We want a wire-free robotic lawn mower to sell under our own label. It's for people with big, sloping gardens who won't bury a boundary wire. We don't build anything ourselves: a contract manufacturer will make 60,000 a year and our dealers will service them. So it must go together the same way every time, and a dealer must be able to change the battery without disturbing the electronics. Owners change the blades at home. The manufacturer has plastics moulding, presses, casting, machining, sheet metal, welding, painting and board assembly in house, and the usual suppliers for rubber, extrusions, powder metal, springs, motors, packs and electronic modules.

It has to stay within 800 x 600 x 340 mm and 22 kg. I want a cut at least 210 mm wide, with the height set from the phone anywhere from 25 to 60 mm. It should climb 45% and do 0.8 m/s on the flat. Plan for an average draw of 70 W and 3.9 hours on a charge. People will hose it down, so IP66 for the electronics. IEC 60335-2-107 applies, and I want the blades at rest within 2 s of someone lifting it or pressing stop. One person must be able to carry it by hand, with 200 N on whatever they grab. The stop control has to survive a 200 N fist, and the nose a 400 N knock.

The dock is already designed. The mower drives onto it nose first. Its tongue is 100 mm wide, sits 130 to 150 mm above the ground and reaches out 60 mm. It has two spring contacts 48 mm apart at 140 mm height, and gives 25.2 V at up to 7.7 A. We also want a sealed outlet for later accessories, 3 A at battery voltage.

# The design

**What the slope, the hose and the hand ask for**

I size the drives at the limit of 22 kg. On 45% the slope pulls with 22 × 9.81 × 0.41 = 89 N, and grass drag at a tenth of the wheel load adds 20 N. Two driven wheels of 123 mm radius then need 109 / 2 × 0.123 = 6.7 N m each. Across the same slope the 89 N acts sideways. The dock's 25.2 V means six lithium cells in series, 21.6 V nominal. At 70 W for 3.9 h the pack must hold 273 Wh.

**Two driven wheels, two casters**

Four driven wheels would grip better, but two more drives with wheels, at an estimated 2.4 kg each, in place of 0.6 kg of casters take a 20 kg machine to about 24 kg. Two driven rear wheels and two front casters also turn on the spot. Climbing, the rear wheels carry about 160 N, if 65% of the weight sits on them and the centre of mass is 150 mm up. They then need a friction coefficient near 0.7. That is why the 2 kg battery lies just ahead of the axle, and why the treads have two staggered rows of 18 lugs.

**Torque from a small fast motor**

A direct hub motor would have to give 6.7 N m, forty times what a 42 mm motor gives. So each wheel has a 70 W motor with a 56:1 planetary gearbox: 0.167 × 56 × 0.8 = 7.5 N m at 71 rpm, or 0.92 m/s. I rate it at 7.4 N m. The motor lies in the dry tub, on the wheel's axis.

The gearbox carries no wheel load. A 12 mm stainless axle runs in two 6001 bearings, 32 mm apart, in a die-cast housing. The wheel's middle is 31 mm outside the outer bearing. Load and side pull give 80 × 0.031 + 44 × 0.123 = 7.9 N m there, or 47 MPa in the axle. At the hub's flats, 12 mm from the wheel's middle, it is 49 MPa. Flats pass the torque to a sintered hub, and its hexagon passes it to the moulded wheel.

**One disc that rises and falls**

A rigid bar of 237 × 40 × 2 mm would carry about 47 J at 3,500 rpm. I use a disc with six swinging blades of 2.6 g. Each strikes with under 2 J, pulls 35 N on its screw and folds back from a stone. The tips cut 237 mm wide. A shield rides with the disc. Its skirt reaches 5 mm below the blades at every height, and its front is a comb with slots 10 to 11 mm wide.

A 150 mm swing arm would tilt the disc by 6.7° at each end of the 25 to 60 mm range, 25 mm across a 210 mm cut. So the motor's aluminium cup slides on two 8 mm rods, with the lead screw in line between them so that its pull can't cock the cup. A small gear motor gives 0.15 × 2.2 = 0.33 N m. On a 2 mm lead at 25% efficiency that is about 250 N, against some 17 N of cutting unit. The screw locks itself. The cup also takes out the heat of the motor and its brake: 21 + 2 W at 0.5 W/K is a rise of 46 K. A rubber bellows closes the gap to the tub.

**One dry room, with the battery outside it**

Sealing every device separately would multiply the joints. One tub of glass-filled PP holds drives, lift, main board and computer. Its PC-ABS lid closes on a foam seal, with 16 screws outside the seal. Key board and display sit under a gasketed cover on the lid.

A pack loaded from above would open this room at every change and raise the weight. Instead a pocket is moulded up into the tub from below, with its own hatch, and the pack slides onto a blind-mate plug. The computer's 8 W leaves through a finned casting under the tail.

**Feeling what the cameras miss**

Three cameras, a range sensor and a satellite antenna guide the mower. No metal lies above the antenna. The bumper floats on four posts against two springs, 18 N together. It trips Hall switches after 4 mm of its 12 mm, then lands on the front frame with four ribs. When the nose is lifted, each caster stem drops 5 mm and trips a switch. The inertial unit covers the tail.

The stop button moves two magnets, each with its own latched channel. Either channel makes the bridges short the motor windings, and lets the spring-applied brakes of blade and wheel motors close. A fist's 200 N passes through the console floor to two props. All of it on one prop gives 200 / 18.4 mm² = 11 MPa.

**Nose, handle and skin**

The nose has a slot 108 mm wide at its top, 158 mm up, and the bumper's top dips to 126 mm there, so the dock's tongue enters freely. The shell's rear shoulder forms the carrying handle, behind an open grip. The large outer pieces are ASA, for the sun.

**How 60,000 sets a year are made**

That is 240 sets a working day, so the large plastic pieces are injection moulded. They get draft, ribs in place of thick sections, and hollow posts. Frame, forks, wheels and blade disc are PA6-GF30. Treads and caster tyres are TPU moulded over their wheels. Housings, cup and heat sink are die-cast A380. The housings' bores, spigots and grooves, the cup's bush seats and the threads are cut afterwards. Axles are turned. Blades are stamped from 420 stainless, hardened and ground on both long edges. Hubs are sintered, contacts stamped, flat gaskets die-cut.

**Bought parts and leads**

Motors, pack, computer, cameras, antenna, bearings, shaft seals, connectors and standard screws are bought. Leads from outside end in coded M12 plugs, at ten sockets in the tub's front wall and one in the lid. The blade motor's 8 mm lead has a loop for the lift, gripped at both ends. There are no hoses.

**Assembly and service**

The tub takes sockets, drives, heat sink, computer, cutter with lift, and main board. Then come the front frame with its casters, the lid, the battery, bumper, cameras, nose, shell, deck, tail and wheels. For service the deck, once its six screws are out, pulls off six rubber bushes and uncovers the shell's six screws. Blades come off from below with a 3 mm hex key. The battery hatch has eight screws.

**Check against the brief**

- Volume: met; every shaped piece has a series process. Whether it goes together the same way every time is to be tested on a first lot.
- Size: met, 702 × 544 × 308 mm over bumper, wheels and handle.
- Mass: met, 20 kg.
- Cut: met, 237 mm wide and 20 to 70 mm high. The computer has the radios for setting it by phone; the software for that is to be tested.
- 45% climb: torque met, 7.4 N m rated against 6.7; grip on wet grass to be tested. Facing downhill the rear wheels carry only about 96 N and need a coefficient near 0.9 to hold the 89 N, which grass hardly gives. More weight on them or better lugs must be worked out before release.
- Speed: met at the nominal 21.6 V, 0.92 m/s; near an empty pack's 18 V, 0.92 × 18 / 21.6 = 0.77 m/s, a miss at rated load. The motor's curve for the lighter load on the flat must show 0.8, or it needs a faster winding; then to be tested.
- Run time: 276 / 70 = 3.9 h, with no reserve. An aged pack falls short; unless the buyer means 3.9 h for a new one only, it must grow. At 3,500 rpm and full torque the blade motor alone takes 70 W plus 21 W of losses, so the 70 W average is to be tested.
- IP66 and IEC 60335-2-107: to be tested.
- Blade stop: met on paper. Shorted windings alone, with a time constant of 0.46 s, would leave about 45 rpm after 2 s. So the blade motor has a spring-applied brake of 0.4 N m in its upper end. By itself it stops disc and blades, 0.0013 kg m², from 367 rad/s in 0.0013 × 367 / 0.4 = 1.2 s. The delay of switches and brake, and the lining's wear at 87 J a stop, are to be tested.
- Carrying, 200 N: missed at the shell's free front corners. I estimate a limit near 230 N there. That is too little for 20 kg over someone's feet: each front corner must be fixed to the front frame, to hold at least twice the 200 N. Where such a fixing can pass has to be worked out, as the bumper moves below the corner and the nose panel closes the way from inside. The deck would pull off bare bushes, so a screw through each of its six studs holds it to the shell, and the dealer has these to undo. Twice the 200 N on one screw is 400 / 90 mm² = 4.4 MPa in its thread. Deck, handle and all else that a hand can grab, such as bumper, fenders, tail and pod, are to be tested.
- Stop, 200 N, and nose, 400 N: to be tested as blows.
- Dock: the sizes fit, with 4 mm under the tongue, 8 mm above and 5 mm on each side; whether the mower steers into that every time is to be tested. The 7.7 A runs through 8 A connectors, which leaves little: their rating in summer heat has to be worked out, and below 7.7 A larger ones must go in.
- Accessory outlet: met, 3 A socket and fuse. A full pack gives 25.2 V, too much for a 24 V socket, so the sealed socket is one rated for 60 V.
- Battery and blade change: met.

On shorted windings alone the mower would creep when parked on a steep bank. So each wheel motor has a spring-applied brake of 0.2 N m on its inner end, twice the 89 / 2 × 0.123 / 56 = 0.1 N m that the slope asks for. To keep these two and the blade motor's brake open takes an estimated 5 W, which must fit into the 70 W; the test of that average has to include it.

One trade-off remains: beside a wall it leaves 154 mm uncut. The bumper stays open. Its springs take up only 0.4 J of the 2 J that the mower has at 0.45 m/s; the ribs and the frame must take the rest. What the cameras miss is hit at up to full speed, with 20 / 2 × 0.92² = 8.5 J at 0.92 m/s. The ribs need softer buffers, sized for that.

The model that follows doesn't have the corner fixings and the softer buffers yet. I hold back its release until they are in and the grip downhill is settled.

design.py (build123d, millimetres) builds the pieces and their assembly, and ends with product, the parts list, where each made piece names the folder of its shop programs. Its other words: bodies: what moves as one, the first standing still; joins: how the copies of a body hold; joints: a tree, each at 0 in the pose drawn; stops: copies that meet at the end of a range; couples: gears, screws, belts and cables; rolls: how it runs on the floor; springs: their two ends; cables: drawn only; order: each copy with the way it comes from, and how far; show: about six seconds of the product at work; along: threaded on before the wire is fixed; slings: cloth or cord fast to two bodies; yearly: how many are made in a year; spec: the ratings, loads, sizes and flows of such a product; drives: what moves each axis; tools: tool points with their payload. Part 1 of 4:

FILE: design.py
"""Wire-free robotic lawn mower: two driven rear wheels, two casters, one disc with six swinging blades.

+x points to the tail, -y to the mower's left, z up; the origin lies on the lawn under the rear axle.
"""
import math
from functools import cache
from itertools import accumulate

from build123d import *


# ---------------------------------------------------------------- sizes: the outside
WALL = 3
AXLE_Z = 123
CROWN_R, CROWN_X, CROWN_Z = 4400, 240, 311  # deck and handle lie on one sphere, whose top is at CROWN_X, CROWN_Z
SHELL_FOOT_Z, SHELL_EDGE_Z, HANDLE_EDGE_Z, ARCH_R = 120, 140, 260, 138
SHELL = [  # stations from nose to tail: foot (x, y), crease (x, y, z), top of the shoulder (x, y)
    ((-560, 0), (-556, 0, 184), (-484, 0)),
    ((-559, 56), (-555, 55, 184), (-483, 52)),
    ((-549, 110), (-545, 108, 186), (-479, 102)),
    ((-521, 160), (-516, 157, 190), (-468, 140)),
    ((-484, 198), (-479, 194, 196), (-451, 162)),
    ((-443, 221), (-440, 215, 203), (-424, 170)),
    ((-415, 226), (-414, 221, 208), (-405, 171)),
    ((-392, 228), (-391, 226, 212), (-385, 172)),  # the brow over the camera, from here
    ((-356, 229), (-356, 227, 218), (-353, 172)),
    ((-320, 229), (-320, 227, 225), (-320, 172)),  # to here
    ((-296, 229), (-296, 224, 232), (-296, 172)),
    ((-240, 229), (-240, 223, 243), (-240, 170)),
    ((-168, 224), (-168, 218, 255), (-170, 166)),
    ((-97, 209), (-98, 203, 265), (-104, 154)),
    ((-15, 179), (-18, 173, 275), (-32, 132)),
    ((56, 143), (53, 138, 283), (30, 111)),
    ((92, 95), (87, 92, 286), (63, 75)),
    ((102, 0), (96, 0, 287), (74, 0)),
]
NOSE_TOP = [(-536, 0), (-534, 54), (-524, 101), (-497, 139), (-462, 163), (-427, 176)]  # the nose panel's own upper edge
NOSE_DROP, NOSE_EDGE_Z, LEDGE_X, SEAM_Y, SEAM_X, SEAM = 30, 128, -470, 156, -450, 1
DOCK_SLOT_Y, DOCK_SLOT_Z = 54, 158
DECK = [(-530, 0), (-528, 52), (-519, 96), (-498, 127), (-470, 147), (-438, 159), (-385, 165), (-320, 165), (-240, 163),
        (-170, 159), (-104, 146), (-38, 124), (22, 101), (52, 67), (61, 0)]  # the deck's edge, running on round the grip
DECK_END_X, DECK_END_R, BACK_WALL_R, TRAY_DROP = -272, 280, 271, 20  # the deck ends on an arc about DECK_END_X
DECK_LIP, GRIP_BEVEL = 8, 4
TRIM_W, TRIM_H, TRIM_Y, TRIM_LEDGE = 4, 10, 143, 10
WINDOW_INSET, WINDOW_T, WINDOW_FOOT = 3, 2.5, 11
CAMERA_X, CAMERA_Z = -357, 190
CAMERA_OPENING = [(-388, 176, 2), (-326, 176, 2), (-326, 211, 2), (-388, 200, 2)]  # (x, z, radius)
CAMERA_FIELD, CAMERA_FIELD_DEPTH = [(-394, 130, 1), (-322, 130, 1), (-322, 216, 3), (-392, 204, 3)], 1
HATCH_X, HATCH_L, HATCH_Y, HATCH_SEAT_Y, HATCH_SLOT_Z = -231, 124, 180, 223, 156
HATCH_SCREWS = [(HATCH_X - 53, 146.5), (HATCH_X + 53, 146.5)]  # (x, z)
HATCH_TOP_Z, HATCH_TOP_SLOPE = 274.5, 5  # of its upper seam, about which it swings in
HATCH_RIB, HATCH_TONGUE_X, HATCH_TONGUE_W, HATCH_TONGUE = 6, 38, 20, 7
BUMPER = [(-579, 0), (-578, 55), (-572, 104), (-557, 146), (-533, 181), (-502, 212), (-467, 236), (-432, 247), (-385, 251),
          (-300, 252), (-200, 253), (-120, 253), (-60, 230), (-30, 120), (-25, 0)]
BUMPER_Z0, BUMPER_BEVEL_Z, BUMPER_Z1, BUMPER_BEVEL, BUMPER_RIM, BUMPER_T = 66, 128, 138, 18, 34, 3.2
BUMPER_DIP, BUMPER_DIP_Y, BUMPER_END_X, BUMPER_END_Y = 12, 159, -153, 221
TAIL_X, TAIL_R, TAIL_FRONT_X, TAIL_SIDE_X, TAIL_Y, TAIL_Z0, TAIL_Z1, SHELF_Z = 123, 620, 8, 41, 194, 92, 249, 213  # its face is an arc in plan
TAIL = [(TAIL_Y, 60, 0), (TAIL_Y, TAIL_Z1, 5), (167, TAIL_Z1, 6), (141, 231, 20), (94, SHELF_Z, 8)]  # half its section (y, z, radius)
BADGE, BADGE_DEPTH = [(52, 135, 4), (66, 183, 4)], 8
SCOOP, SCOOP_DEPTH, SCOOP_BEVEL = [(106, 136, 4), (215, 140, 4), (215, 213, 4), (113, 184, 4)], 8, 7
FENDER = [(70, 213, 0), (140, 239, 40), (164, 256, 30), (184, 264, 30), (251, 264, 11), (262, 250, 0)]  # its upper face (y, z, radius)
FENDER_PLAN = [(40, 90, 8), (115, 90, 3), (107, 150, 30), (120, 200, 30), (115, 258, 8), (-83, 258, 8), (-86, 209, 8), (14, 180, 30), (40, 160, 20)]
FENDER_T = 4
POD_X, POD_Y, POD_ROLL, POD_PITCH = -265, 135, -3, -6.5
POD = [(-82, -89, 32), (83, -89, 32), (87, 90, 10), (-89, 84, 10)]  # about its own middle
POD_T, POD_GAP, POD_RIM, POD_TOP, POD_RING_W, LENS_T = 2.5, 2, 11, 15, 5, 2
PANEL_Y = -15  # stop button, keys and display lie on this line
STOP_X, STOP_L, STOP_W, STOP_UP = -205, 44, 66, 9
KEY_X, KEY_PITCH, KEY_L, KEY_W, KEY_UP = -251, 27, 15, 19, 2.5
DISPLAY_X, DISPLAY_L, DISPLAY_W, DISPLAY_T = -140, 54, 112, 1.5
WHEEL_R, TREAD_R, RIM_R, COVER_R = 123, 115, 110.5, 106.5
WHEEL_Y0, WHEEL_Y1, COVER_Y = 206, 270, 272  # drive pieces are built along z, at their distance from the mower's middle
LUGS, LUG_W, LUG_PHASE, SPOKES = 18, 9, 9, 5
BRIGHT_PANEL, BRIGHT_T = [(10, 33, 4), (46, 23, 4), (39, 88, 5), (4, 95, 5)], 1.5
COVER_RECESS, COVER_RECESS_DEPTH = [(61, 28, 6), (120, 54, 3), (45, 126, 3)], 2.5
FINS, FIN_PITCH, FIN_Z, SINK_END_X = 11, 18, 66, 112

# ---------------------------------------------------------------- sizes: the inside
PILOT, CLEAR, BOSS, PILOT_DEPTH = 3.4, 4.6, 9, 14.5  # for 4.2 x 16 screws
SMALL_PILOT, SMALL_CLEAR, SMALL_BOSS, SMALL_DEPTH = 2.3, 3.2, 6.5, 9.5  # for 2.9 screws
PRESS, SLIP = 0.08, 0.12  # interference or play of a moulded seat, whose bearing or rod is also shut in at both ends
MAGNET_SEAT, NUT_T = 6.2, 4  # a glued magnet's seat; a panel nut
GASKET_T, GASKET_GAP, BATTERY_GASKET_W, SINK_GASKET_W = 3, 2, 5, 7  # closed-cell EPDM foam, squeezed by a third

# chassis
TUB_T, FLOOR_Z, KEEL_Z, STERN_Z, RIM_Z = 4, 114, 66, 82, 190
TUB_Y = 165
TUB_HALF = [(-395, 100, 30), (-335, TUB_Y, 40), (60, TUB_Y, 14), (76, 147, 14)]  # the middle of the rim
TUB_PROFILE = [(-430, FLOOR_Z, 0), (-120, FLOOR_Z, 4), (-118, KEEL_Z, 5), (-16, KEEL_Z, 5), (-14, STERN_Z, 3), (110, STERN_Z, 0), (110, 230, 0), (-430, 230, 0)]
SEAL_W, SEAL_H, SEAL_SQUEEZE, GROOVE_W, LIP_T, LIP_H, LID_FLANGE = 5.6, 4.8, 1.6, 6.4, 2.4, 8, 18  # closed-cell EPDM foam, squeezed by a third
LID_Z = RIM_Z + SEAL_H - SEAL_SQUEEZE
LID_TOP_Z, LID_T = 246, 3.5
LID_PROFILE = [(-430, 170, 0), (7, 170, 0), (-2, LID_TOP_Z, 8), (-288, LID_TOP_Z, 30), (-352, 214, 20), (-430, 214, 0)]
LID_SCREW_OFF = 11.5
LID_SCREWS = [(-406.5, 55, 0), (-373.5, 140.5, -43), *[(x, TUB_Y + LID_SCREW_OFF, -90) for x in (-305, -225, -140, -62)], (76.5, 163.5, -138), (87.5, 55, 180)]  # (x, y, way to the wall)
M12_D, M12_FLANGE, M12_NOSE, M12_TAIL, M12_PLUG = 12, 2.5, 12, 10, 36  # sealed sockets and plugs, IEC 61076-2
M12_PITCH, M12_ROWS, ANTENNA_SOCKET_AT, ELBOW_Z, ELBOW_L = 24, (160, 136), (-175, 93), 17, 22
WALL_SOCKETS = {  # in the tub's front wall: (column, row)
    "expansion": (-3, 0), "left camera": (-2, 0), "left lift": (-1, 0), "front camera": (0, 0), "right lift": (1, 0), "right camera": (2, 0),
    "left bumper": (-2, 1), "left charge": (-1, 1), "right charge": (1, 1), "right bumper": (2, 1)}
VENT_AT, VENT_D, PORT_D = (-100, 95), 12, 16
BATTERY_X, BATTERY_L, BATTERY_W, BATTERY_H, BATTERY_Z, POCKET_Z = -67, 64, 190, 74, 70, 148
POCKET_L, POCKET_W, PAD_T = BATTERY_L + 2.2, BATTERY_W + 2.2, 6
GRIP_L, GRIP_W, GRIP_DEPTH, GRIP_BAR = 52, 60, 20, 10
PLUG_Y, PLUG_L, PLUG_W, PLUG_REACH, PLUG_PITCH, PLUG_FLANGE, PLUG_STEP = 78, 16, 8, 7, 25, 3.5, 4  # the pack slides onto this plug in the pocket's roof
PLUG_Z, PLUG_SCREWS = POCKET_Z + WALL, [(BATTERY_X + k * PLUG_PITCH / 2, PLUG_Y) for k in (-1, 1)]
BATTERY_SCREWS = [(BATTERY_X + x, y) for x in (-43, 43) for y in (34, 102)]
COMPUTER_X, COMPUTER_L, COMPUTER_W, COMPUTER_H, COMPUTER_SCREW_Y = 30, 58, 72, 19, 27
SINK_Z, SINK_T, SINK_Y = STERN_Z - GASKET_GAP, 3.5, 98
SINK_SCREWS = [(2, 63), (58, 63)]
BOARD_X, BOARD_L, BOARD_W, BOARD_Z, BOARD_T = -68, 100, 236, 162, 1.6
BOARD_SCREWS = [(x, y) for x in (-28, 28) for y in (-94, -30, 30, 94)]
SOCKETS = {  # on the main board: (x, y) from its middle, and the height of its mouth
    "battery": (14, 110, 12), "battery sense": (32, 110, 6), "left motor": (42, -57.9, 13), "right motor": (42, 62.1, 13), "blade motor": (-40.5, -65.7, 15), "charge": (-43, 76, 13),
    "left bumper": (-45, -113, 6), "left lift": (-45, -104, 6), "expansion": (-45, -26, 7), "home": (-45, -14, 6), "keys": (-45, 3, 6), "lift motor": (-45, 23, 7),
    "right lift": (-45, 96, 6), "right bumper": (-45, 108, 6), "computer": (45, -27, 7)}

# drives
GEAR_RATIO, MOTOR_D, MOTOR_Y, GEARBOX_Y, FACE_Y, GEARBOX_FLANGE, GEARBOX_PCD = 56, 42, 58, 118, 168, 58, 50
WHEEL_BRAKE_L = 20  # on the motor's inner end; the computer still passes between the two
SEAT_Y, SPIGOT_D, HOUSING_FLANGE, HOUSING_T, HOUSING_PITCH, NOSE_D, NOSE_Y = 180, 63.6, 76, 4, 60, 37, 222
ORING_CORD, ORING_GROOVE_D, ORING_GROOVE_W, ORING_Y = 2.5, 60.2, 3.4, 174
AXLE_BEARING, AXLE_BEARING_YS, END_PLAY = (12, 28, 8), (171, 203), 0.2  # 6001, on k6 and in H7
SHAFT_SEAL, SHAFT_SEAL_Y = (12, 22, 7), 212
AXLE_D, AXLE_COLLAR, AXLE_FLATS, AXLE_Y0, AXLE_THREAD, AXLE_Y1 = 12, 15, 9, 154, 8, 262
HUB_Y, HUB_AF, HUB_SPIGOT, WEB_Y, WEB_T = 226, 22, 16, 244, 4
NUT_Y = WEB_Y + WEB_T
HOOK_R, HOOK_T, HOOK_W, HOOK_BARB, HOOK_BACK, HOOK_ANGLE, RIB_TOP_Y = 63, 2.2, 10, 0.7, 50, 67, 263
PRY_NOTCH, PRY_ANGLE = (3.5, 10), 78
TAIL_SCREWS = [(48, 112), (48, 168)]  # (x, z)
FENDER_SCREWS = [(24, 184), (82, 184)]
TONGUE_Y, TONGUE_W, TONGUE_ROOT, TONGUE_TOE, TONGUE_T, FENDER_FOOT_Y = 116, 20, 5, 8, 4, 100

# cutting unit; its pieces are built from the blades' underside
CUT_X, CUT_Z, LIFT_TRAVEL = -250, 45, 25  # it cuts 20 to 70 high
BLADES, BLADE_R, BLADE_L, BLADE_W, BLADE_T, BLADE_HOLE, BLADE_BEVEL = 6, 92, 35, 18, 0.6, 6.2, 20
INSERT_D, INSERT_L, INSERT_LEAD_IN = 5.6, 8, 0.9  # M4, flush: the screw's shoulder bears on brass
BLADE_TIP, BLADE_LAND = 26, 0.08  # the tips cut 237 wide
BLADE_SCREW_HEAD, BLADE_SCREW_SHOULDER, BLADE_SCREW_Z0, BLADE_SCREW_Z1 = 10.5, 6, -2.6, 7.5
DISC_R, DISC_Z, DISC_HUB_Z, DISC_PCD = 102, 1, 12, 29
DISC_HUB_D, DISC_HUB_FLANGE, DISC_HUB_T, DISC_HUB_Z1, SPINDLE_D, SPINDLE_FLAT, SPINDLE_SHOULDER = 16, 40, 5, 28, 8, 3, 10
SHIELD_R, SHIELD_Z, SKIRT_Z, CUP_Z, CUP_D, CUP_FLOOR = 127, 31, -5, 34, 68, 4
COMB_SLOTS, COMB_PITCH, COMB_W, COMB_Z, SPIGOT = 17, 7.5, 10, 21, 8
COMB_RIB_R, COMB_RIB_T, COMB_RIB_KNEE, SHIELD_RIB_R, SHIELD_RIB_Z, SHIELD_RIBS, SHIELD_RIB_PITCH = 133, 3.2, 10, CUP_D / 2 + 1.5, CUP_Z + 3.5, 8, 30
BLADE_MOTOR_D, BLADE_MOTOR_L, BLADE_MOTOR_PCD, BLADE_MOTOR_PILOT = 57, 80, 44, 25  # with the brake in its upper end
BLADE_MOTOR_Z = CUP_Z + CUP_FLOOR
CUP_RING_D, CUP_RING_CORD, CUP_GROOVE_W, CUP_GROOVE_H = 51, 2, 2.7, 1.5  # O-ring outside the motor's screws, squeezed by a quarter
FLANGE_Z, FLANGE_T, CUP_RIM, EAR_DOWN, EAR_UP = 126, 3.5, 13.5, 13, 21
COLLAR_D, COLLAR_H, COLLAR_LEAD_IN, BELLOWS_R, BELLOWS_T, FOLDS, CUFF_STRETCH = 85, 9, 2.5, 57, 1.2, 3, 0.012
CUFF_T, TIE_W, TIE_T, TIE_GROOVE = 2.6, 4.6, 0.3, 0.6
TIE_ZS = FLOOR_Z + TUB_T + 2, CUT_Z + FLANGE_Z - 2 - TIE_W
ROD_Y, ROD_D, ROD_Z0, ROD_Z1, BUSH = 48, 8, 119, 228, (8, 10, 7.5)  # the rods stand in line with the lead screw, so that its pull can't cock the cup
ROD_FLOAT = 0.8  # the left rod locates the cup; the right one finds its own place in two slots
LOW_STOP_Z = CUT_Z + FLANGE_Z - EAR_DOWN - 1 - LIFT_TRAVEL
HIGH_STOP_Z = CUT_Z + FLANGE_Z + EAR_UP + 1 + LIFT_TRAVEL
SCREW_OFF, LEAD, SCREW_BEARING, SCREW_BEARING_ZS, NUT_PITCH = 70, 2, (5, 16, 5), (123, 222), 16  # Tr8x2 in two 625
SCREW_X = CUT_X + SCREW_OFF
GEAR_TEETH, PINION_TEETH, GEAR_Z, GEAR_W = 44, 20, 231, 6  # module 1
LIFT_MOTOR_X, LIFT_MOTOR_D, LIFT_MOTOR_L, LIFT_MOTOR_PITCH = SCREW_X + (GEAR_TEETH + PINION_TEETH) / 2, 25, 62, 17
BRIDGE_X0, BRIDGE_X1, BRIDGE_Y, BRIDGE_Z, BRIDGE_FOOT_Z = -266, -131, 84, 225, 132
BRIDGE_SCREWS = [(-250, 102), (-150, 102)]
THRUST_RIB_OFF, THRUST_RIB_Z = 11, 211  # a deep rib on each side of the lead screw carries its thrust to the bridge's legs
HOME_AT, HOME_Z = (42, 39), 212
BLADE_LEAD_D, BLADE_LEAD_Y, HOLDER_X, HOLDER_Y, HOLDER_Z = 8, -12, -232, -105, 205  # the lead that flexes is gripped at both ends of its loop

# front frame, casters and bumper mounts
FRAME_T, FRAME_X, FRAME_SKIRT, GUARD_R, GUARD_Z = 3.5, -548, 10, 134, 88
FRAME_Z = FLOOR_Z - FRAME_T
FRAME_HALF = [(FRAME_X, 72, 15), (-522, 137, 40), (-440, 214, 40), (-142, 216, 8)]
FRAME_SCREWS = [(-376, 90), (-300, 148), (-190, 148)]
CASTER_X, CASTER_Y, TRAIL, CASTER_R, CASTER_RIM_R, CASTER_W, CASTER_DROP = -445, 118, 28, 46, 41, 30, 5
CASTER_BEARING, CASTER_RING_W = (8, 22, 7), 12  # 608, whose inner ring reaches out to the fork
SWIVEL_BEARING, SWIVEL_ZS, SWIVEL_BOSS = (15, 28, 7), (120, 150), 35  # 6902
SWIVEL_HUB, SWIVEL_CAP_D, SWIVEL_CAP_T = 1.5, 27, 2  # of the bushes in which the stem slides
STEM_D, STEM_Z0, STEM_COLLAR_D, STEM_COLLAR_T, STEM_CLIP = 11.9, 92, 17, 3, (10, 20, 1.2)  # DIN 6799, size 10
STEM_TOP_STOP = SWIVEL_ZS[0] - SWIVEL_HUB - SWIVEL_CAP_T
STEM_COLLAR_Z = STEM_TOP_STOP - STEM_COLLAR_T
STEM_CLIP_Z = SWIVEL_ZS[1] + SWIVEL_BEARING[2] + SWIVEL_HUB + SWIVEL_CAP_T + CASTER_DROP
STEM_Z1 = STEM_CLIP_Z + 4.5
FORK_Y, FORK_T, FORK_Z, FORK_BOSS = 20.2, 4, 104, 20.4
FORK = [(-15.8, FORK_Z, 3), (-16, 92, 6), (TRAIL - 9, CASTER_R - 12, 9), (TRAIL + 13, CASTER_R - 12, 9), (TRAIL - 4, FORK_Z, 8)]  # its side (x, z, radius)
PIN_D, PIN_HEAD_Y, PIN_CLIP_Y, PIN_CLIP = 7.9, 24.6, 24.7, (7, 14, 0.9)  # DIN 6799, size 7
BUMP, SWAY, CENTRING, GUIDES, GUIDE_D, GUIDE_SHOULDER = 12, 5, 30, [(-430, 190), (-162, 199)], 9.2, 26
GUIDE_Z = BUMPER_Z1 - BUMPER_T - 0.2
SPRING_Y, SPRING_Z, SPRING_SEAT_X, PEG_D, PEG_L, BUFFER_YS = 40, 100, -573, 9.6, 6, (18, 62)
BUMPER_SPRING = {"wire": 1.0, "outer": 12, "active_coils": 6, "free_length": 33, "fitted_length": FRAME_X - 0.5 - SPRING_SEAT_X}
BUMPER_MAGNET, BUMPER_SENSOR_Z, LIFT_SENSOR_Z = (-464, 186), 127.5, STEM_Z1 + 5
SENSOR_REACH, SENSOR_PIN, SENSOR_W, SENSOR_T = 27, 10, 10, 6
CONTACT_X, CONTACT_Y, CONTACT_Z, CONTACT_W, CONTACT_T, CONTACT_SCREW = -530, 24, 148, 16, 0.8, 14
NOSE_SCREW, NOSE_SEAT_Z, NOSE_PIN, NOSE_PIN_D, NOSE_PIN_Z = (-492, 66), 209, (-516, 84), 5.4, 160
NOSE_PIN_HOLE, NOSE_FLOAT = NOSE_PIN_D + 0.2, 0.7  # the left pin locates the nose panel; the right pin and screw float so far to each side in slots
FRONT_CAMERA_X, FRONT_CAMERA_Z, FRONT_CAMERA_SCREW_Y = -505, 220, 42
HOOD_Y, HOOD_DEPTH, HOOD_L, HOOD_H, HOOD_FOOT_Z, HOOD_SCREW, HOOD_SCREW_Y, CAMERA_PITCH = 220, 12, 72, 36, 163, 26, 192, 32
BAY_Y, BAY_Z0, BAY_Z1, BAY_SCREWS, PORT_AT = 194, 147, 222, [(HATCH_X - 30, -205), (HATCH_X + 30, -205)], (HATCH_X, 170)

# under the deck
SHELL_SCREWS = [(-345, 100, 238), (-168, 128, 260), (-34, 80, 262)]  # (x, y, seat)
STUDS, STUD_D, STUD_DROP, STUD_BUSH = [(-415, 122), (-122, 122), (-28, 36)], 8, 20.5, (12, 10)
DECK_SEAT, DECK_PILOT_DEPTH = 14.5, 12  # for the deck's 4.2 x 25 screws: over and under the end of a stud
CONSOLE_X, CONSOLE_L, CONSOLE_W, CONSOLE_T, CONSOLE_FLANGE, CONSOLE_GASKET_W = -190, 156, 126, 2.2, 16, 6  # the sealed room on the lid, inside
CONSOLE_Z, KEY_DOME_Z, STOP_FLOOR_Z, DISPLAY_DOME_Z, GUTTER_X = LID_TOP_Z + GASKET_GAP, 277.2, 270, 287, -183
CONSOLE_PROFILE = [(-280, 230, 0), (-280, KEY_DOME_Z, 0), (-234, KEY_DOME_Z, 2.5), (-233.5, STOP_FLOOR_Z, 0.5), (GUTTER_X - 5, STOP_FLOOR_Z, 0), (GUTTER_X - 4, STOP_FLOOR_Z - 1.7, 0),
                   (GUTTER_X + 4, STOP_FLOOR_Z - 1.7, 0), (GUTTER_X + 5, STOP_FLOOR_Z, 0), (-170, STOP_FLOOR_Z, 0.5), (-169, DISPLAY_DOME_Z, 3), (-100, DISPLAY_DOME_Z, 0), (-100, 230, 0)]
CONSOLE_SCREWS = [(CONSOLE_X + x, PANEL_Y + side * (CONSOLE_W / 2 + 11)) for x in (-68, 0, 68) for side in (-1, 1)]
CONSOLE_HOLE, CONSOLE_HOLE_D = (-130, -30), 24
KEY_BOARD_X, KEY_BOARD_L, KEY_BOARD_W, KEY_BOARD_Z, SWITCH_H, KEY_BEAD = -209, 110, 104, 264, 5, 0.6
KEY_BOARD_SCREWS = [(x, y) for x in (-49, 47) for y in (-47, 47)]
KEY_SOCKETS = {"main board": (50, CONSOLE_HOLE[1] - PANEL_Y, 2.5), "display": (50, 22, 2.5)}
KEY_CORES = ["+5V", "GND", "POWER_KEY", "KEY2", "KEY3", "STOP_A", "GND", "STOP_B", "DISPLAY", "RAIN"]
STOP_TRAVEL, STOP_T, STOP_PIN_Y, STOP_POST_Y, STOP_TUBE_Z, STOP_PIN_Z, STOP_GAP = 5, 2.5, 22, 33, 285, 288, 0.6
STOP_FOOT_Z = STOP_FLOOR_Z + STOP_TRAVEL
STOP_MAGNET_Y, STOP_MAGNET_Z = 10, 275.5  # north pole down: 12 mT at rest, and the 19 that trips a channel after 1.6 of the 5
DISPLAY_Z, DISPLAY_SCREW_Y = 277, 55
TRAY_OPENING, SHELL_DRAIN, DRAIN_D = (-215, 93, 130, 42, 10), (-300, 0), 16  # a hand reaches the antenna's plug through the opening
WELL_X, WELL_Y, WELL_L, WELL_W, WELL_Z = -250, 106, 100, 76, 270  # the pod's foot
POD_SCREWS, POD_PAD = [(x, y) for x in (-62, 75) for y in (-54, 12)], WALL + 0.5  # about the pod's own middle

# ---------------------------------------------------------------- shapes that many pieces use
def tan(angle):
    return math.tan(math.radians(angle))


def polar(r, angle):
    return r * math.cos(math.radians(angle)), r * math.sin(math.radians(angle))


def both(*spots):
    """Each spot (x, y, ...) on the left and on the right."""
    return [(x, side * y, *rest) for x, y, *rest in spots for side in (-1, 1)]


def across(half):
    """A polygon (x, y, radius) from its half at +y."""
    return [(x, -y, r) for x, y, r in half] + half[::-1]


def upright(half):
    """A polygon (u, v, radius) from its half at +u."""
    return half + [(-u, v, r) for u, v, r in half[::-1]]


def rect(x, y, length, width, r=0):
    return [(x + i * length / 2, y + j * width / 2, r) for i, j in ((-1, -1), (1, -1), (1, 1), (-1, 1))]


def block(x0, x1, y0, y1, z0, z1):
    return Solid.make_box(abs(x1 - x0), abs(y1 - y0), abs(z1 - z0), Plane((min(x0, x1), min(y0, y1), min(z0, z1))))


def outline(corners, inset=0, z=0):
    """A polygon (x, y, radius) with round corners, moved inward by inset."""
    points = [Vector(x, y, z) for x, y, _ in corners]
    turn = math.copysign(1, sum(a.cross(b).Z for a, b in zip(points, points[1:] + points[:1])))
    ends = []
    for k, (point, (*_, r)) in enumerate(zip(points, corners)):
        come, go = (point - points[k - 1]).normalized(), (points[(k + 1) % len(points)] - point).normalized()
        normals = [Vector(-way.Y, way.X) * turn for way in (come, go)]
        point = point + (normals[0] + normals[1]) * (inset / (1 + normals[0].dot(normals[1])))
        r = r and max(r - inset * math.copysign(1, come.cross(go).Z * turn), 0.3)
        half = math.acos(come.dot(go)) / 2
        ends.append((point - come * r * math.tan(half), point + (go - come).normalized() * r * (1 / math.cos(half) - 1), point + go * r * math.tan(half), r))
    edges = []
    for (a, middle, b, r), (following, *_) in zip(ends, ends[1:] + ends[:1]):
        edges += ([Edge.make_three_point_arc(a, middle, b)] if r else []) + [Edge.make_line(b, following)]
    return Wire(edges)


def ring(half, steps=None):
    """A smooth closed curve through its half at +y."""
    steps = steps or [0, *accumulate((b - a).length for a, b in zip(half, half[1:]))]
    return Wire([Edge.make_spline([Vector(p.X, side * p.Y, p.Z) for p in half], [(0, side, 0), (0, -side, 0)], parameters=steps, scale=False) for side in (1, -1)])


def headings(half):
    """The way that such a curve runs at each of its stations."""
    inner = [((b - a).normalized() * (c - b).length + (c - b).normalized() * (b - a).length).normalized() for a, b, c in zip(half, half[1:], half[2:])]
    return [Vector(0, 1, 0), *inner, Vector(0, -1, 0)]


def curve(stations, inset=0, z=0):
    """A level smooth outline through stations (x, y), moved inward by inset."""
    half = [Vector(x, y, z) for x, y in stations]
    steps = [0, *accumulate((b - a).length for a, b in zip(half, half[1:]))]
    return ring([p + Vector(way.Y, -way.X) * inset for p, way in zip(half, headings(half))], steps)


def tiers(shape, *levels, at=Plane.XY):
    """A solid through levels (inset, z) of one polygon or smooth outline."""
    draw = outline if len(shape[0]) == 3 else curve
    return Solid.make_loft([at * draw(shape, inset, z) for inset, z in levels], ruled=True)


def prism(shape, z0, z1, inset=0, draft=1, at=Plane.XY):
    """The outline at z0, drawn to z1 and narrowing on its way by the draft."""
    return tiers(shape, (inset, z0), (inset + abs(z1 - z0) * tan(draft), z1), at=at)


def peg(d, z0, z1, draft=1):
    """A round pin or hole, d across at z0 and narrowing toward z1."""
    base = Plane((0, 0, z0), x_dir=(1, 0, 0), z_dir=(0, 0, z1 - z0))
    return Solid.make_cone(d / 2, d / 2 - abs(z1 - z0) * tan(draft), abs(z1 - z0), base) if draft else Solid.make_cylinder(d / 2, abs(z1 - z0), base)


def turned(*profile):
    """A profile (r, z) revolved about z."""
    return Solid.revolve(Face(Wire.make_polygon([(r, 0, z) for r, z in profile])), 360, Axis.Z)


def one(shape):
    """The largest solid of a result."""
    return max(shape.solids(), key=lambda solid: solid.volume)


def crown_z(x, y, drop=0):
    return CROWN_Z - CROWN_R + math.sqrt((CROWN_R - drop) ** 2 - (x - CROWN_X) ** 2 - y ** 2)


@cache
def crown(drop=0):
    """All that lies under the deck's sphere, lowered by drop."""
    ball = Solid.make_sphere(CROWN_R - drop, Plane((CROWN_X, 0, CROWN_Z - CROWN_R), x_dir=(0, 0, -1), z_dir=(0, 1, 0)))
    return one(ball & block(-660, 200, -330, 330, 0, 400))


def layer(solid, upper, lower):
    """What lies of a solid between two drops under the deck's sphere."""
    return (solid & crown(upper)) - crown(lower)


def sculpted(rings, wall):
    """A solid ruled through rings of stations, the first and last level, and shrunk by wall."""
    steps = [0, *accumulate((b - a).length for a, b in zip(rings[1], rings[1][1:]))]
    moved = []
    for k, half in enumerate(rings):
        points = []
        for i, (point, way) in enumerate(zip(half, headings(half))):
            if k in (0, len(rings) - 1):
                points.append(point + Vector(way.Y, -way.X) * wall)
                continue
            below, above = way.cross(point - rings[k - 1][i]).normalized(), way.cross(rings[k + 1][i] - point).normalized()
            if k == len(rings) - 2:
                above = below
            points.append(point + (below + above) * (wall / (1 + below.dot(above))))
        moved.append(ring(points, steps))
    return Solid.make_loft(moved, ruled=True)


def tube(d, wall, z0, z1, draft=0.5):
    """A round wall, d across its outside at z0, that thins toward z1."""
    lean = abs(z1 - z0) * tan(draft)
    return turned((d / 2, z0), (d / 2 - lean, z1), (d / 2 - wall + lean, z1), (d / 2 - wall, z0))


def fence(shape, inset, wall, z0, z1, draft=0.5):
    """A wall along an outline that thins from z0 toward z1."""
    return prism(shape, z0, z1, inset, draft) - prism(shape, z0, z1, inset + wall, -draft)


def rib(a, b, z0, z1, t=2, draft=0.5):
    """A rib from a to b (x, y), t thick at its root z0."""
    (xa, ya), (xb, yb) = a, b
    place = Location(((xa + xb) / 2, (ya + yb) / 2, 0), math.degrees(math.atan2(yb - ya, xb - xa)))
    return place * prism(rect(0, 0, math.dist(a, b), t), z0, z1, 0, draft)


def tower(z0, z1, neck=BOSS, neck_h=10):
    """A screw post too tall to be solid, which tower_core hollows from below."""
    knee = z1 - neck_h
    return peg(neck + 5 + 2 * (knee - z0) * tan(1), z0, knee) + peg(neck + 0.2, knee, z1, 0.5)


def tower_core(z0, z1, neck=BOSS, neck_h=10, pilot=PILOT):
    roof = z1 - max(neck_h + WALL, 11)
    return peg(neck + 2 * (roof - z0) * tan(1), z0, roof) + peg(pilot, roof, z1, 0)


def collar(z0, z1, wall):
    """The seat of one of the bellows' cuffs, with a lead-in at z1."""
    r, knee = COLLAR_D / 2, z1 + math.copysign(COLLAR_LEAD_IN, z0 - z1)
    return turned((r, z0), (r - 0.1, knee), (r - 1, z1), (r - wall + 0.5, z1), (r - wall, z0))


def sensor_pin(height):
    """A rib behind a Hall switch's screw post, with the pin that keeps the switch from turning."""
    lean = height * tan(0.55)
    return rib((-SENSOR_PIN - 2.2 - lean, 0), (0, 0), -height, 0, 3.4 + 2 * lean, 0.55) + Pos(-SENSOR_PIN, 0) * peg(3.1, 0, 4, 3)


def hexagon(across_flats, r=0):
    return [(*polar(across_flats / math.sqrt(3), 60 * k), r) for k in range(6)]


def flatted(d, z0, z1, flat, other=None):
    """A shaft or bore with a flat at +y, and another at -y."""
    return peg(d, z0, z1, 0) & block(-d, d, -(other or d), flat, z0, z1)


def gear_outline(teeth, backlash=0.15):
    """Involute teeth of module 1 and 20 degrees, the first along +x."""
    base, root, tip = teeth / 2 * math.cos(math.radians(20)), teeth / 2 - 1.25, teeth / 2 + 1
    involute = lambda r: math.degrees(math.tan(a := math.acos(min(base / r, 1))) - a)
    half = lambda r: math.degrees((math.pi / 2 - backlash) / teeth) + involute(teeth / 2) - involute(r)
    start, edges = max(base, root), []
    for k in range(teeth):
        spot = lambda r, side, ahead=0: Vector(*polar(r, 360 * (k + ahead) / teeth + side * half(r)))
        for side in (-1, 1):
            edges.append(Edge.make_spline([spot(start + (tip - start) * f, side) for f in (0, 0.2, 0.55, 1)]))
            edges += [Edge.make_line(spot(root, side), spot(start, side))] if start > root else []
        edges += [Edge.make_line(spot(tip, -1), spot(tip, 1)), Edge.make_line(spot(root, 1), spot(root, -1, 1))]
    return Face(Wire.combine(edges)[0])


FROM_LEFT = Plane.XZ  # sketch (x, z); depth runs toward -y
FROM_REAR = Plane.YZ  # sketch (y, z); depth runs toward +x


TUB, FRAME = across(TUB_HALF), across(FRAME_HALF)
AXLES = [Location((0, 0, AXLE_Z), (90, 0, 0)), Location((0, 0, AXLE_Z), (-90, 0, 0))]  # left, right
POD_AT = Location((POD_X, POD_Y, crown_z(POD_X, POD_Y)), (POD_ROLL, POD_PITCH, 0))
KEYS = [(KEY_X, PANEL_Y + k * KEY_PITCH) for k in (-1, 0, 1)]
CONSOLE = rect(CONSOLE_X, PANEL_Y, CONSOLE_L, CONSOLE_W, 4)
SENSORS = [Location((x, y, z), math.copysign(90, y)) for x, y, z in both((BUMPER_MAGNET[0], BUMPER_MAGNET[1] - SENSOR_REACH, BUMPER_SENSOR_Z), (CASTER_X, CASTER_Y - SENSOR_REACH, LIFT_SENSOR_Z))]
HOME_SENSOR = Location((CUT_X + HOME_AT[0], HOME_AT[1] - SENSOR_REACH, HOME_Z + SENSOR_T), 90) * Rot(180, 0, 0)
HOUSING_SCREWS = [(x, y) for x, y, _ in rect(0, 0, HOUSING_PITCH, HOUSING_PITCH)]


def panel_pair(y, x=STOP_X):
    """Two spots, y to either side of the panel's line."""
    return [(x, PANEL_Y - y), (x, PANEL_Y + y)]


def sideways(x, z, side):
    """A frame at (x, z) whose own z points out of one side."""
    return Location((x, 0, z), (-90 * side, 0, 0))


def lengthways(y, z):
    """A frame at (y, z) whose own z points to the tail."""
    return Location((0, y, z), (0, 90, 0))


def flank(shape, side, y0, y1, inset=0, draft=0):
    """An outline (x, z) drawn across one side, from y0 to y1 off the middle."""
    return prism(shape, -side * y0, -side * y1, inset, draft, FROM_LEFT)


# ---------------------------------------------------------------- the skin
def shoulder_rings(tops, drop):
    foot = [Vector(*f, SHELL_FOOT_Z) for f, _, _ in SHELL]
    crease = [Vector(*c) for _, c, _ in SHELL]
    top = [Vector(x, y, crown_z(x, y, drop)) for x, y in tops]
    over = [c + (t - c) * 1.3 for c, t in zip(crease, top)]
    return [foot, [c + (f - c).normalized() * 2.5 for c, f in zip(crease, foot)], [c + (t - c).normalized() * 2.5 for c, t in zip(crease, top)],
            over, [Vector(p.X, p.Y, 340) for p in over]]


@cache
def hull(wall=0):
    """Flanks, shoulder and handle as one solid."""
    return one(sculpted(shoulder_rings([t for _, _, t in SHELL], 0), wall) & crown(wall))


@cache
def nose_hull(wall=0):
    own, rings = len(NOSE_TOP), shoulder_rings([t for _, _, t in SHELL], 0)
    for ring_, front in zip(rings, shoulder_rings(NOSE_TOP, NOSE_DROP)):
        ring_[:own] = front[:own]
    return one(sculpted(rings, wall) & crown(NOSE_DROP + wall))


def deck_end(r, draft=1):
    return Pos(DECK_END_X, 0) * (peg(2 * r + 200 * tan(draft), 200, 330, draft) + block(-330, 0, -200, 200, 200, 330))


@cache
def tray_pocket(wall=0):
    """The hollow that takes the deck, and behind it the grip, which goes right through."""
    return one(prism(DECK, 320, 205, -SEAM - 1 - wall, 1) - (crown(TRAY_DROP + wall) & deck_end(BACK_WALL_R - wall)))


def under_shell():
    """The wheel arches, the room under the handle, and all below the shell's edge."""
    arch = sideways(0, AXLE_Z, 1) * peg(2 * ARCH_R, -320, 320, 0)
    return arch + block(-25, 200, -320, 320, 0, HANDLE_EDGE_Z - 2) + block(-15, 200, -320, 320, 0, HANDLE_EDGE_Z) + block(-700, 200, -320, 320, 0, SHELL_EDGE_Z)


def hatch_field(gap):
    return prism(rect(HATCH_X, -HATCH_Y - 50, HATCH_L, 100, 5), 295, 100, gap, -0.6)


def nose_field(gap):
    return prism(rect(SEAM_X - 100, 0, 200, 2 * SEAM_Y), 270, 100, -gap, -0.6)


def grip_bevel(wall=0):
    """The bevel round the grip's mouth."""
    steps = [(-SEAM - 1 - wall - out, crown_z(70, 0) + up) for out, up in ((-GRIP_BEVEL, -3 * GRIP_BEVEL - wall / 2), (2 * GRIP_BEVEL, 2 * GRIP_BEVEL - wall / 2))]
    return tiers(DECK, *steps) & block(-20, 120, -140, 140, 250, 330)


def screw_well(x, y, seat, wall):
    top = crown_z(x, y, TRAY_DROP + WALL / 2) + (WALL - wall) * 2
    return Pos(x, y) * peg(11 + 2 * wall, seat + WALL - wall, top, -2)


def camera_openings(side):
    return [flank(CAMERA_OPENING, side, 240, 212, -0.6, 2), flank(CAMERA_FIELD, side, 240, 212, -0.6, 2)]


def tray_openings():
    """For the console, and for the antenna's lead."""
    return [prism(CONSOLE, 290, 245, -CONSOLE_T - 3), prism(rect(*TRAY_OPENING), 290, 245)]


def make_shell():
    """Flanks, shoulder and handle, with the tray that lies under the deck."""
    with BuildPart() as shell:
        add(hull() - tray_pocket() - grip_bevel())
        add(hull(WALL) - tray_pocket(WALL) - grip_bevel(WALL), mode=Mode.SUBTRACT)
        add([under_shell(), nose_field(SEAM / 2), hatch_field(0)], mode=Mode.SUBTRACT)
        for side in (-1, 1):
            opening, field = camera_openings(side)
            add(field - hull(CAMERA_FIELD_DEPTH), mode=Mode.SUBTRACT)
            add(opening, mode=Mode.SUBTRACT)
        # wells for the six screws
        add([screw_well(*spot, WALL) for spot in both(*SHELL_SCREWS)])
        add([screw_well(*spot, 0) for spot in both(*SHELL_SCREWS)], mode=Mode.SUBTRACT)
        cups, holes = [], [Pos(x, y) * peg(CLEAR, seat - 1, seat + 4, 0) for x, y, seat in both(*SHELL_SCREWS)]
        # cups for the deck's bushes
        for x, y in both(*STUDS):
            seat = crown_z(x, y) - STUD_DROP
            cups += [Pos(x, y) * peg(STUD_BUSH[0] + 5, seat - 1, seat + STUD_BUSH[1]), Pos(x, y) * peg(BOSS, seat - 0.5, seat - DECK_PILOT_DEPTH - 1.5)]
            holes += [Pos(x, y) * peg(STUD_BUSH[0], seat, seat + 12, -0.5), Pos(x, y) * peg(PILOT, seat + 1, seat - DECK_PILOT_DEPTH, 0)]
        add(cups)
        add([*holes, *tray_openings(), Pos(*SHELL_DRAIN) * peg(DRAIN_D, 245, 270, 0)], mode=Mode.SUBTRACT)  # with a drain
    return shell.part


def hatch_tongues():
    """The room of the two tongues, from their roots under the hatch to their tips under the shell."""
    over_root = Location((HATCH_X, -HATCH_Y, HATCH_TOP_Z - 10.5), (1, -HATCH_TOP_SLOPE, 0)) * block(-HATCH_L, HATCH_L, -30, 30, 0, 30)
    return [flank(rect(HATCH_X + side * HATCH_TONGUE_X, HATCH_TOP_Z, HATCH_TONGUE_W, 40), -1, HATCH_Y + 2 * HATCH_TONGUE, HATCH_Y - HATCH_TONGUE, 0, 0.6) & over_root for side in (-1, 1)]


def over_tongues():
    return block(HATCH_X - HATCH_L / 2, HATCH_X + HATCH_L / 2, -HATCH_Y - 5, -HATCH_Y + 20, 240, 293) - hatch_field(SEAM / 2)


def make_expansion_hatch():
    """Its top is hooked under the shell, and its foot is screwed to the bay."""
    with BuildPart() as hatch:
        add(hull() & hatch_field(SEAM / 2))
        add(hull(WALL), mode=Mode.SUBTRACT)
        for side, plan in zip((-1, 1), hatch_tongues()):  # tongues, and a rib past each end of the slot
            add((plan & hull(1)) - hull(2 * WALL) - (over_tongues() - hull(WALL + 0.3)))
            add((flank(rect(HATCH_X + side * (HATCH_L / 2 - 2.8), 210, 2.6, 170), -1, 228, HATCH_Y + 8, 0, 0.6) & hull(1)) - Pos(0, HATCH_RIB) * hull(WALL))
        add(under_shell(), mode=Mode.SUBTRACT)
        for x, z in HATCH_SCREWS:
            add(sideways(x, z, -1) * peg(12.6, HATCH_SEAT_Y - WALL, 240, -1) & hull(1))
            add([sideways(x, z, -1) * peg(9, HATCH_SEAT_Y, 240, -1), sideways(x, z, -1) * peg(CLEAR, 210, 240, 0)], mode=Mode.SUBTRACT)
        add(flank(rect(HATCH_X, HATCH_SLOT_Z + 1, HATCH_L - 10, 5, 2), -1, 235, 212), mode=Mode.SUBTRACT)  # finger slot
    return hatch.part


def dock_slot():
    return prism(upright([(DOCK_SLOT_Y + 6, 120, 0), (DOCK_SLOT_Y, DOCK_SLOT_Z, 5)]), -600, -545, 0, 0, FROM_REAR)


def behind_ledge():
    return prism(across([(LEDGE_X, 118, 8), (-430, 140, 0)]), 190, 240, 0, 1)


def nose_well(x, y, wall):
    return Pos(x, y) * peg(11 + 2 * wall, NOSE_SEAT_Z + WALL - wall, crown_z(x, y, NOSE_DROP + WALL / 2) + (WALL - wall) * 2, -2)


def make_nose_panel():
    """The panel between the two front seams; its ledge carries the sensor window and the front camera."""
    with BuildPart() as nose:
        add(nose_hull() & nose_field(-SEAM / 2))
        add([nose_hull(WALL), block(-700, 0, -300, 300, 0, NOSE_EDGE_Z), dock_slot(), behind_ledge()], mode=Mode.SUBTRACT)
        for x, y in both(NOSE_SCREW):  # screw wells
            add(nose_well(x, y, WALL))
            add([nose_well(x, y, 0), Pos(x, y) * peg(CLEAR, 200, 220, 0)], mode=Mode.SUBTRACT)
        with BuildSketch(Plane.XY.offset(NOSE_SEAT_Z)), Locations(NOSE_SCREW):  # the right screw's slot
            SlotCenterToCenter(2 * NOSE_FLOAT, CLEAR, rotation=90)
        extrude(amount=WALL, mode=Mode.SUBTRACT)
        for x, y in both(NOSE_PIN):  # ribbed pins that stand in the front frame, so that the camera can't nod
            top = crown_z(x, y, NOSE_DROP + WALL / 2)
            add([Pos(x, y) * peg(NOSE_PIN_D + 2 * (top - NOSE_PIN_Z) * tan(0.55), top, NOSE_PIN_Z - 8, 0.55), rib((x - 45, y), (x + 7, y), top + 3, NOSE_PIN_Z, 2.6, 0.55) & nose_hull(WALL / 2)])
        middle = crown_z(FRONT_CAMERA_X, FRONT_CAMERA_SCREW_Y, NOSE_DROP + WALL / 2)
        with Locations(*both((FRONT_CAMERA_X, FRONT_CAMERA_SCREW_Y))):  # camera bosses
            add([peg(SMALL_BOSS, middle, FRONT_CAMERA_Z), peg(SMALL_BOSS, middle, FRONT_CAMERA_Z - SMALL_DEPTH)])
            add(peg(SMALL_PILOT, 200, 225, 0), mode=Mode.SUBTRACT)
    return nose.part


def stop_outline(inset):
    return prism(rect(STOP_X, PANEL_Y, STOP_L, STOP_W, 9), STOP_FOOT_Z - 5, 310, inset - 0.2, 0.6)


def display_field(inset):
    return prism(rect(DISPLAY_X, PANEL_Y, DISPLAY_L, DISPLAY_W, 10), 305, 280, inset, 1)


def pod_well(wall):
    """The pod's foot, in the pod's own frame."""
    local = POD_AT.inverse()
    x, y, _ = (local * Pos(WELL_X, WELL_Y, WELL_Z)).position
    return prism(rect(x, y, WELL_L, WELL_W, 10), POD_GAP + 1 + wall * 2, -30, wall, 3) - local * block(-400, -100, 0, 200, 200, WELL_Z + wall)


def pod_feet():
    """Where each of the pod's screws meets the deck's top, in the pod's own frame."""
    spots = [(POD_AT * Pos(x, y)).position for x, y in POD_SCREWS]
    return [Pos(x, y, round(crown_z(spot.X, spot.Y) - spot.Z, 2)) for (x, y), spot in zip(POD_SCREWS, spots)]


def make_deck():
    """Once its six screws are out it pulls off its rubber bushes together with the pod, which opens the way to the shell's screws."""
    with BuildPart() as deck:
        add(layer(prism(DECK, 220, 320, -1, 0.6) & deck_end(DECK_END_R), 0, WALL))
        lip = Pos(DECK_END_X, 0) * tube(2 * DECK_END_R - 0.6, 2.4, crown_z(DECK_END_X + DECK_END_R, 0), 280, 0.6) & prism(DECK, 320, 220, 1, 0.6) & block(-40, 20, -140, 140, 280, 320)
        add(layer(lip, WALL / 2, DECK_LIP))  # the rear edge is turned down
        add(prism(rect(STOP_X, PANEL_Y, STOP_L, STOP_W, 9), 300, STOP_FOOT_Z + STOP_T, -STOP_GAP - WALL) & crown(WALL / 2))  # collar for the stop button
        for x, y in both(*STUDS):  # hollow studs
            seat = crown_z(x, y) - STUD_DROP
            add([Pos(x, y) * tube(STUD_D + 0.4, 2.1, crown_z(x, y, WALL / 2), seat), Pos(x, y) * peg(14, crown_z(x, y, WALL / 2), seat + DECK_SEAT - 2.5)])
            add([Pos(x, y) * peg(9, seat + DECK_SEAT, crown_z(x, y) + 3, -1), Pos(x, y) * peg(CLEAR, seat - 1, seat + DECK_SEAT + 1, 0)], mode=Mode.SUBTRACT)  # a well for the screw
        add([stop_outline(-STOP_GAP), display_field(0) - crown(DISPLAY_T), display_field(4)], mode=Mode.SUBTRACT)
        add(prism(rect(WELL_X, WELL_Y, WELL_L + 6, WELL_W + 5, 12), 300, 260), mode=Mode.SUBTRACT)
        for foot in pod_feet():  # pads for the pod's screws
            add(POD_AT * foot * peg(9, -WALL / 2, -POD_PAD, 12))
            x, y, z = (POD_AT * foot * Pos(0, 0, -POD_PAD / 2)).position
            add(Pos(x, y) * peg(SMALL_CLEAR + 0.4, z - 4, z + 4, 0), mode=Mode.SUBTRACT)
        with Locations(*KEYS):
            add(prism(rect(0, 0, KEY_L + 1, KEY_W + 1, 4), 270, 295), mode=Mode.SUBTRACT)
    return deck.part


def make_display_window():
    with BuildPart() as window:
        add(layer(display_field(0.2), 0, DISPLAY_T))
    return window.part


def make_deck_trim():
    """The pale lip along the deck's front edge."""
    front = prism(rect(-530, 0, 160, 2 * TRIM_Y), 200, 280)
    with BuildPart() as trim:
        add(layer(prism(DECK, 200, 280, -TRIM_W - 2.5, 3) & front, 0.3, TRIM_H))
        add(prism(DECK, 285, 195, -1.5, 0.6) - crown(WALL), mode=Mode.SUBTRACT)  # seat for the deck
        add(prism(DECK, 195, 285, -1.7, 0.6) & crown(2 * WALL - 0.5), mode=Mode.SUBTRACT)  # room for the window
        add(prism(DECK, 195, 285, TRIM_LEDGE, 0), mode=Mode.SUBTRACT)
    return trim.part


def make_sensor_window():
    with BuildPart() as window:
        add(layer(prism(DECK, 200, 280, WINDOW_INSET - 0.5, 1) & nose_field(-6), 2 * WALL, NOSE_DROP))
        add(prism(DECK, 285, 195, WINDOW_INSET + WINDOW_T - 0.6, 0.7) - crown(NOSE_DROP - WINDOW_T), mode=Mode.SUBTRACT)
        add(prism(DECK, 195, 285, WINDOW_FOOT, 0), mode=Mode.SUBTRACT)  # the foot is bonded to the nose panel
    return window.part

@cache
def bumper_body(wall=0):
    lean, rise = (BUMPER_BEVEL_Z - BUMPER_Z0) * tan(2), BUMPER_Z1 - BUMPER_BEVEL_Z
    knee, top = (lean + wall, BUMPER_BEVEL_Z - 0.55 * wall), (BUMPER_BEVEL + 0.3 * wall, BUMPER_Z1 - wall)
    body = tiers(BUMPER, (wall - tan(2) * 10, BUMPER_Z0 - 10), knee, top)
    low = tiers(BUMPER, (2 * knee[0] - top[0], 2 * knee[1] - top[1] - BUMPER_DIP), (top[0], top[1] - BUMPER_DIP))
    dip = prism(upright([(BUMPER_DIP_Y - 2, BUMPER_BEVEL_Z - BUMPER_DIP - rise / 2, 0), (BUMPER_DIP_Y + 14, BUMPER_Z1 + rise, 0)]), -600, -400, -wall, 0, FROM_REAR)
    end = prism(across([(-700, 300, 0), (BUMPER_END_X - 32, 300, 0), (BUMPER_END_X + 11, 236, 0)]), 150, 40, wall, -1)
    return one((body - (dip - low)) & end)


def bumper_mouth():
    return [prism(BUMPER, 40, 160, BUMPER_RIM, 0), prism(rect(-150, 0, 60, 2 * BUMPER_END_Y), 40, 160)]


def make_bumper():
    """Floats on four posts against two springs, 18 N together. A V at each end of its openings centres it, and the rear one turns a push of 20 N from the side into a move back.
    A switch lets go after 4 of its 12; the cameras slow the mower to 0.45 m/s before anything that they see."""
    under = BUMPER_Z1 - BUMPER_T
    (front_x, front_y), (rear_x, rear_y) = GUIDES
    with BuildPart() as bumper:
        add(bumper_body())
        add([bumper_body(BUMPER_T), block(-700, 0, -300, 300, 0, BUMPER_Z0), *bumper_mouth()], mode=Mode.SUBTRACT)
        with BuildSketch(Plane.XY.offset(under)):  # tabs
            with Locations(*both((front_x - 13, front_y + 6))):
                RectangleRounded(58, 48, 6)
            with Locations(*both((rear_x - 8, rear_y + 9))):
                RectangleRounded(46, 46, 5)
        extrude(amount=BUMPER_T)
        with Locations(*both(*GUIDES)):  # all that a post's middle can reach, widened by the post
            back, end = SWAY * tan(CENTRING), BUMP + 0.1
            reach = [(x, y, 0.01) for x, y in ((0, 0), (-back, SWAY), (back - end, SWAY), (-end, 0), (back - end, -SWAY), (-back, -SWAY))]
            add(prism(reach, under, BUMPER_Z1, -GUIDE_D / 2, 0), mode=Mode.SUBTRACT)
        with Locations(*both(BUMPER_MAGNET)):  # seats for the magnets
            add(peg(10, BUMPER_Z1, BUMPER_Z1 + 1))
            add(peg(MAGNET_SEAT, BUMPER_Z1 - 2, BUMPER_Z1 + 1, 0), mode=Mode.SUBTRACT)
        reach = BUMPER_SPRING["outer"] / 2
        for y in (-SPRING_Y, SPRING_Y):  # seats for the springs, between three ribs
            pad = prism(rect(SPRING_SEAT_X - 2.1, y, 4, 2 * reach + 2), SPRING_Z - reach - 1, BUMPER_Z1, 0, -0.6)
            ribs = [rib((SPRING_SEAT_X - 4, y + dy), (SPRING_SEAT_X + PEG_L, y + dy), BUMPER_Z1, SPRING_Z + dz, 2.6, 0.6)
                    for dy, dz in ((-reach - 1.2, -reach - 2), (0, reach + 0.2), (reach + 1.2, -reach - 2))]
            add(pad.fuse(*ribs) & bumper_body(BUMPER_T / 2))
        for _, y in both(*[(0, y) for y in BUFFER_YS]):  # ribs that land on the frame's nose, and spare the posts a blow
            add(rib((SPRING_SEAT_X - 8, y), (FRAME_X - BUMP + (BUMPER_Z1 - FLOOR_Z) * tan(0.6), y), BUMPER_Z1, FRAME_Z - FRAME_SKIRT, 2.8, 0.6) & bumper_body(BUMPER_T / 2))
    return bumper.part


def scoop(side, wall):
    """One of the tail's two scoops, bevelled all round, square to the face at its middle."""
    y = side * (SCOOP[0][0] + TAIL_Y) / 2
    at = Plane((TAIL_X - TAIL_R + math.sqrt(TAIL_R ** 2 - y ** 2), y, 0), x_dir=(-y, math.sqrt(TAIL_R ** 2 - y ** 2), 0), z_dir=(math.sqrt(TAIL_R ** 2 - y ** 2), y, 0))
    slope = SCOOP_BEVEL / SCOOP_DEPTH
    return tiers([(side * u - y, z, r + SCOOP_BEVEL) for u, z, r in SCOOP], *[(depth * slope - 1.35 * wall - 2, -depth) for depth in (-2, SCOOP_DEPTH + wall + 3)], at=at)


@cache
def tail_body(wall=0):
    """The tail's outside, or with wall its inside."""
    def face(depth):
        return Pos(TAIL_X - TAIL_R, 0) * peg(2 * (TAIL_R - depth), 40, 280, 0)
    body = prism(upright(TAIL), -20, TAIL_X + 5, wall - (TAIL_SIDE_X + 20) * tan(0.6), 0.6, FROM_REAR) & face(wall)
    badge = prism(upright(BADGE), TAIL_X + 2, TAIL_X - BADGE_DEPTH - wall, -1.2 * wall - 2, 35, FROM_REAR)
    scoops = [scoop(side, wall) - face(SCOOP_DEPTH + wall) for side in (-1, 1)]
    return one(body.cut(badge, *scoops))


def tail_trim():
    """What is cut from the tail's front and lower edges; it leaves room for the drives."""
    return flank([(-60, 0, 0), (160, 0, 0), (160, TAIL_Z0 + 1, 0), (TAIL_SIDE_X, TAIL_Z0 - 1, 0), (TAIL_SIDE_X, 178, 6), (TAIL_FRONT_X, 184, 4), (TAIL_FRONT_X, 300, 0), (-60, 300, 0)], 1, -260, 260)


def tongue_slot(side):
    """Takes a fender's tongue, and lies under its arm."""
    length = TONGUE_TOE + TONGUE_ROOT + 2
    return prism(rect(FENDER_PLAN[0][0] + length / 2 - 0.8, side * TONGUE_Y, length, TONGUE_W + 0.4, 0.5), SHELF_Z - 3, TAIL_Z1 + 5, 0, -0.6)


def make_tail_panel():
    with BuildPart() as tail:
        add(tail_body())
        add([tail_body(WALL), tail_trim()], mode=Mode.SUBTRACT)
        add([sideways(x, z, side) * peg(CLEAR, TAIL_Y - 6, TAIL_Y + 3, 0) for x, z in TAIL_SCREWS for side in (-1, 1)], mode=Mode.SUBTRACT)
        with Locations(*both(*FENDER_SCREWS)):
            add(peg(CLEAR, TAIL_Z1 - 6, TAIL_Z1 + 3, 0), mode=Mode.SUBTRACT)
        add([tongue_slot(side) for side in (-1, 1)], mode=Mode.SUBTRACT)
    return tail.part


def under_fender(drop):
    """All that lies under the fender's upper face, lowered by drop."""
    return prism(FENDER + [(285, 200, 0), (285, 150, 0), (FENDER[0][0], 150, 0)], -130, 160, drop, 0, FROM_REAR)


def fender_seat(x):
    return TAIL_Z1 - (x - TAIL_SIDE_X) * tan(0.6) + 0.05


def tongue_plan():
    return prism(rect(FENDER_PLAN[0][0] + (TONGUE_ROOT - TONGUE_TOE) / 2, TONGUE_Y, TONGUE_ROOT + TONGUE_TOE, TONGUE_W), SHELF_Z - 10, TAIL_Z1, 0.3, -0.6)


def make_right_fender():
    """Two screws hold it on the tail's shoulder; at the end of its arm a foot takes a push, and a tongue under the tail's skin a lift."""
    plan = prism(FENDER_PLAN, 200, 280, -0.5, 0.6)
    with BuildPart() as fender:
        add(plan & under_fender(0))
        add(under_fender(FENDER_T), mode=Mode.SUBTRACT)
        for x, y in FENDER_SCREWS:  # bosses
            add(Pos(x, y) * peg(BOSS + 0.5, 270, fender_seat(x)) & under_fender(FENDER_T / 2))
            add(Pos(x, y) * peg(PILOT, 240, 259.8, 0), mode=Mode.SUBTRACT)
        add([rib((-72, y), (104, y), 261, 255.5, 2.2) for y in (217, 238)])
        add((rib((46, FENDER_FOOT_Y), (106, FENDER_FOOT_Y), 226, 210, 2.8) & under_fender(FENDER_T / 2)) - tail_body(-0.05))  # foot
        add((tongue_plan() & tail_body(WALL + 0.15)) + (tongue_plan() & plan & under_fender(FENDER_T / 2)) - tail_body(WALL + TONGUE_T))
    return fender.part


def make_left_fender():
    with BuildPart() as fender:
        add(make_right_fender().mirror(Plane.XZ))
    return fender.part


def pod_body(wall):
    return tiers(POD, (4 + wall * 0.5, POD_GAP + wall), (0.3 + wall, POD_GAP + 4 + wall * 0.5), (wall, POD_RIM + wall))


def make_pod_base():
    """The antenna pod's tray; its foot reaches through the deck and holds the antenna level."""
    local = POD_AT.inverse()
    with BuildPart() as base:
        add([pod_body(0), pod_well(0)])
        add([pod_body(POD_T), pod_well(POD_T)], mode=Mode.SUBTRACT)
        for foot in pod_feet():  # blind bosses that stand on the deck
            floor = POD_GAP + POD_T / 2 - foot.position.Z
            add([foot * peg(SMALL_BOSS + 0.5, floor, -1) - local * crown(), foot * peg(SMALL_BOSS + 0.5, floor, SMALL_DEPTH)])
            add(foot * peg(SMALL_PILOT, -1, SMALL_DEPTH - 2, 0), mode=Mode.SUBTRACT)
        with Locations((local * Pos(WELL_X, WELL_Y, WELL_Z + POD_T / 2)).position):  # for the lead
            Cylinder(4, 8, mode=Mode.SUBTRACT)
    return base.part


def make_light_ring():
    """Light guide of the status light, round the pod's lens."""
    seat = POD_TOP - LENS_T
    with BuildPart() as light:
        add(tiers(POD, (0, POD_RIM), (0.2, POD_TOP - 2), (2, POD_TOP - 0.3)))
        add([prism(POD, POD_TOP, seat, POD_RING_W - 0.3, 2), prism(POD, POD_TOP, POD_RIM - 1, POD_RING_W + 4)], mode=Mode.SUBTRACT)
    return light.part
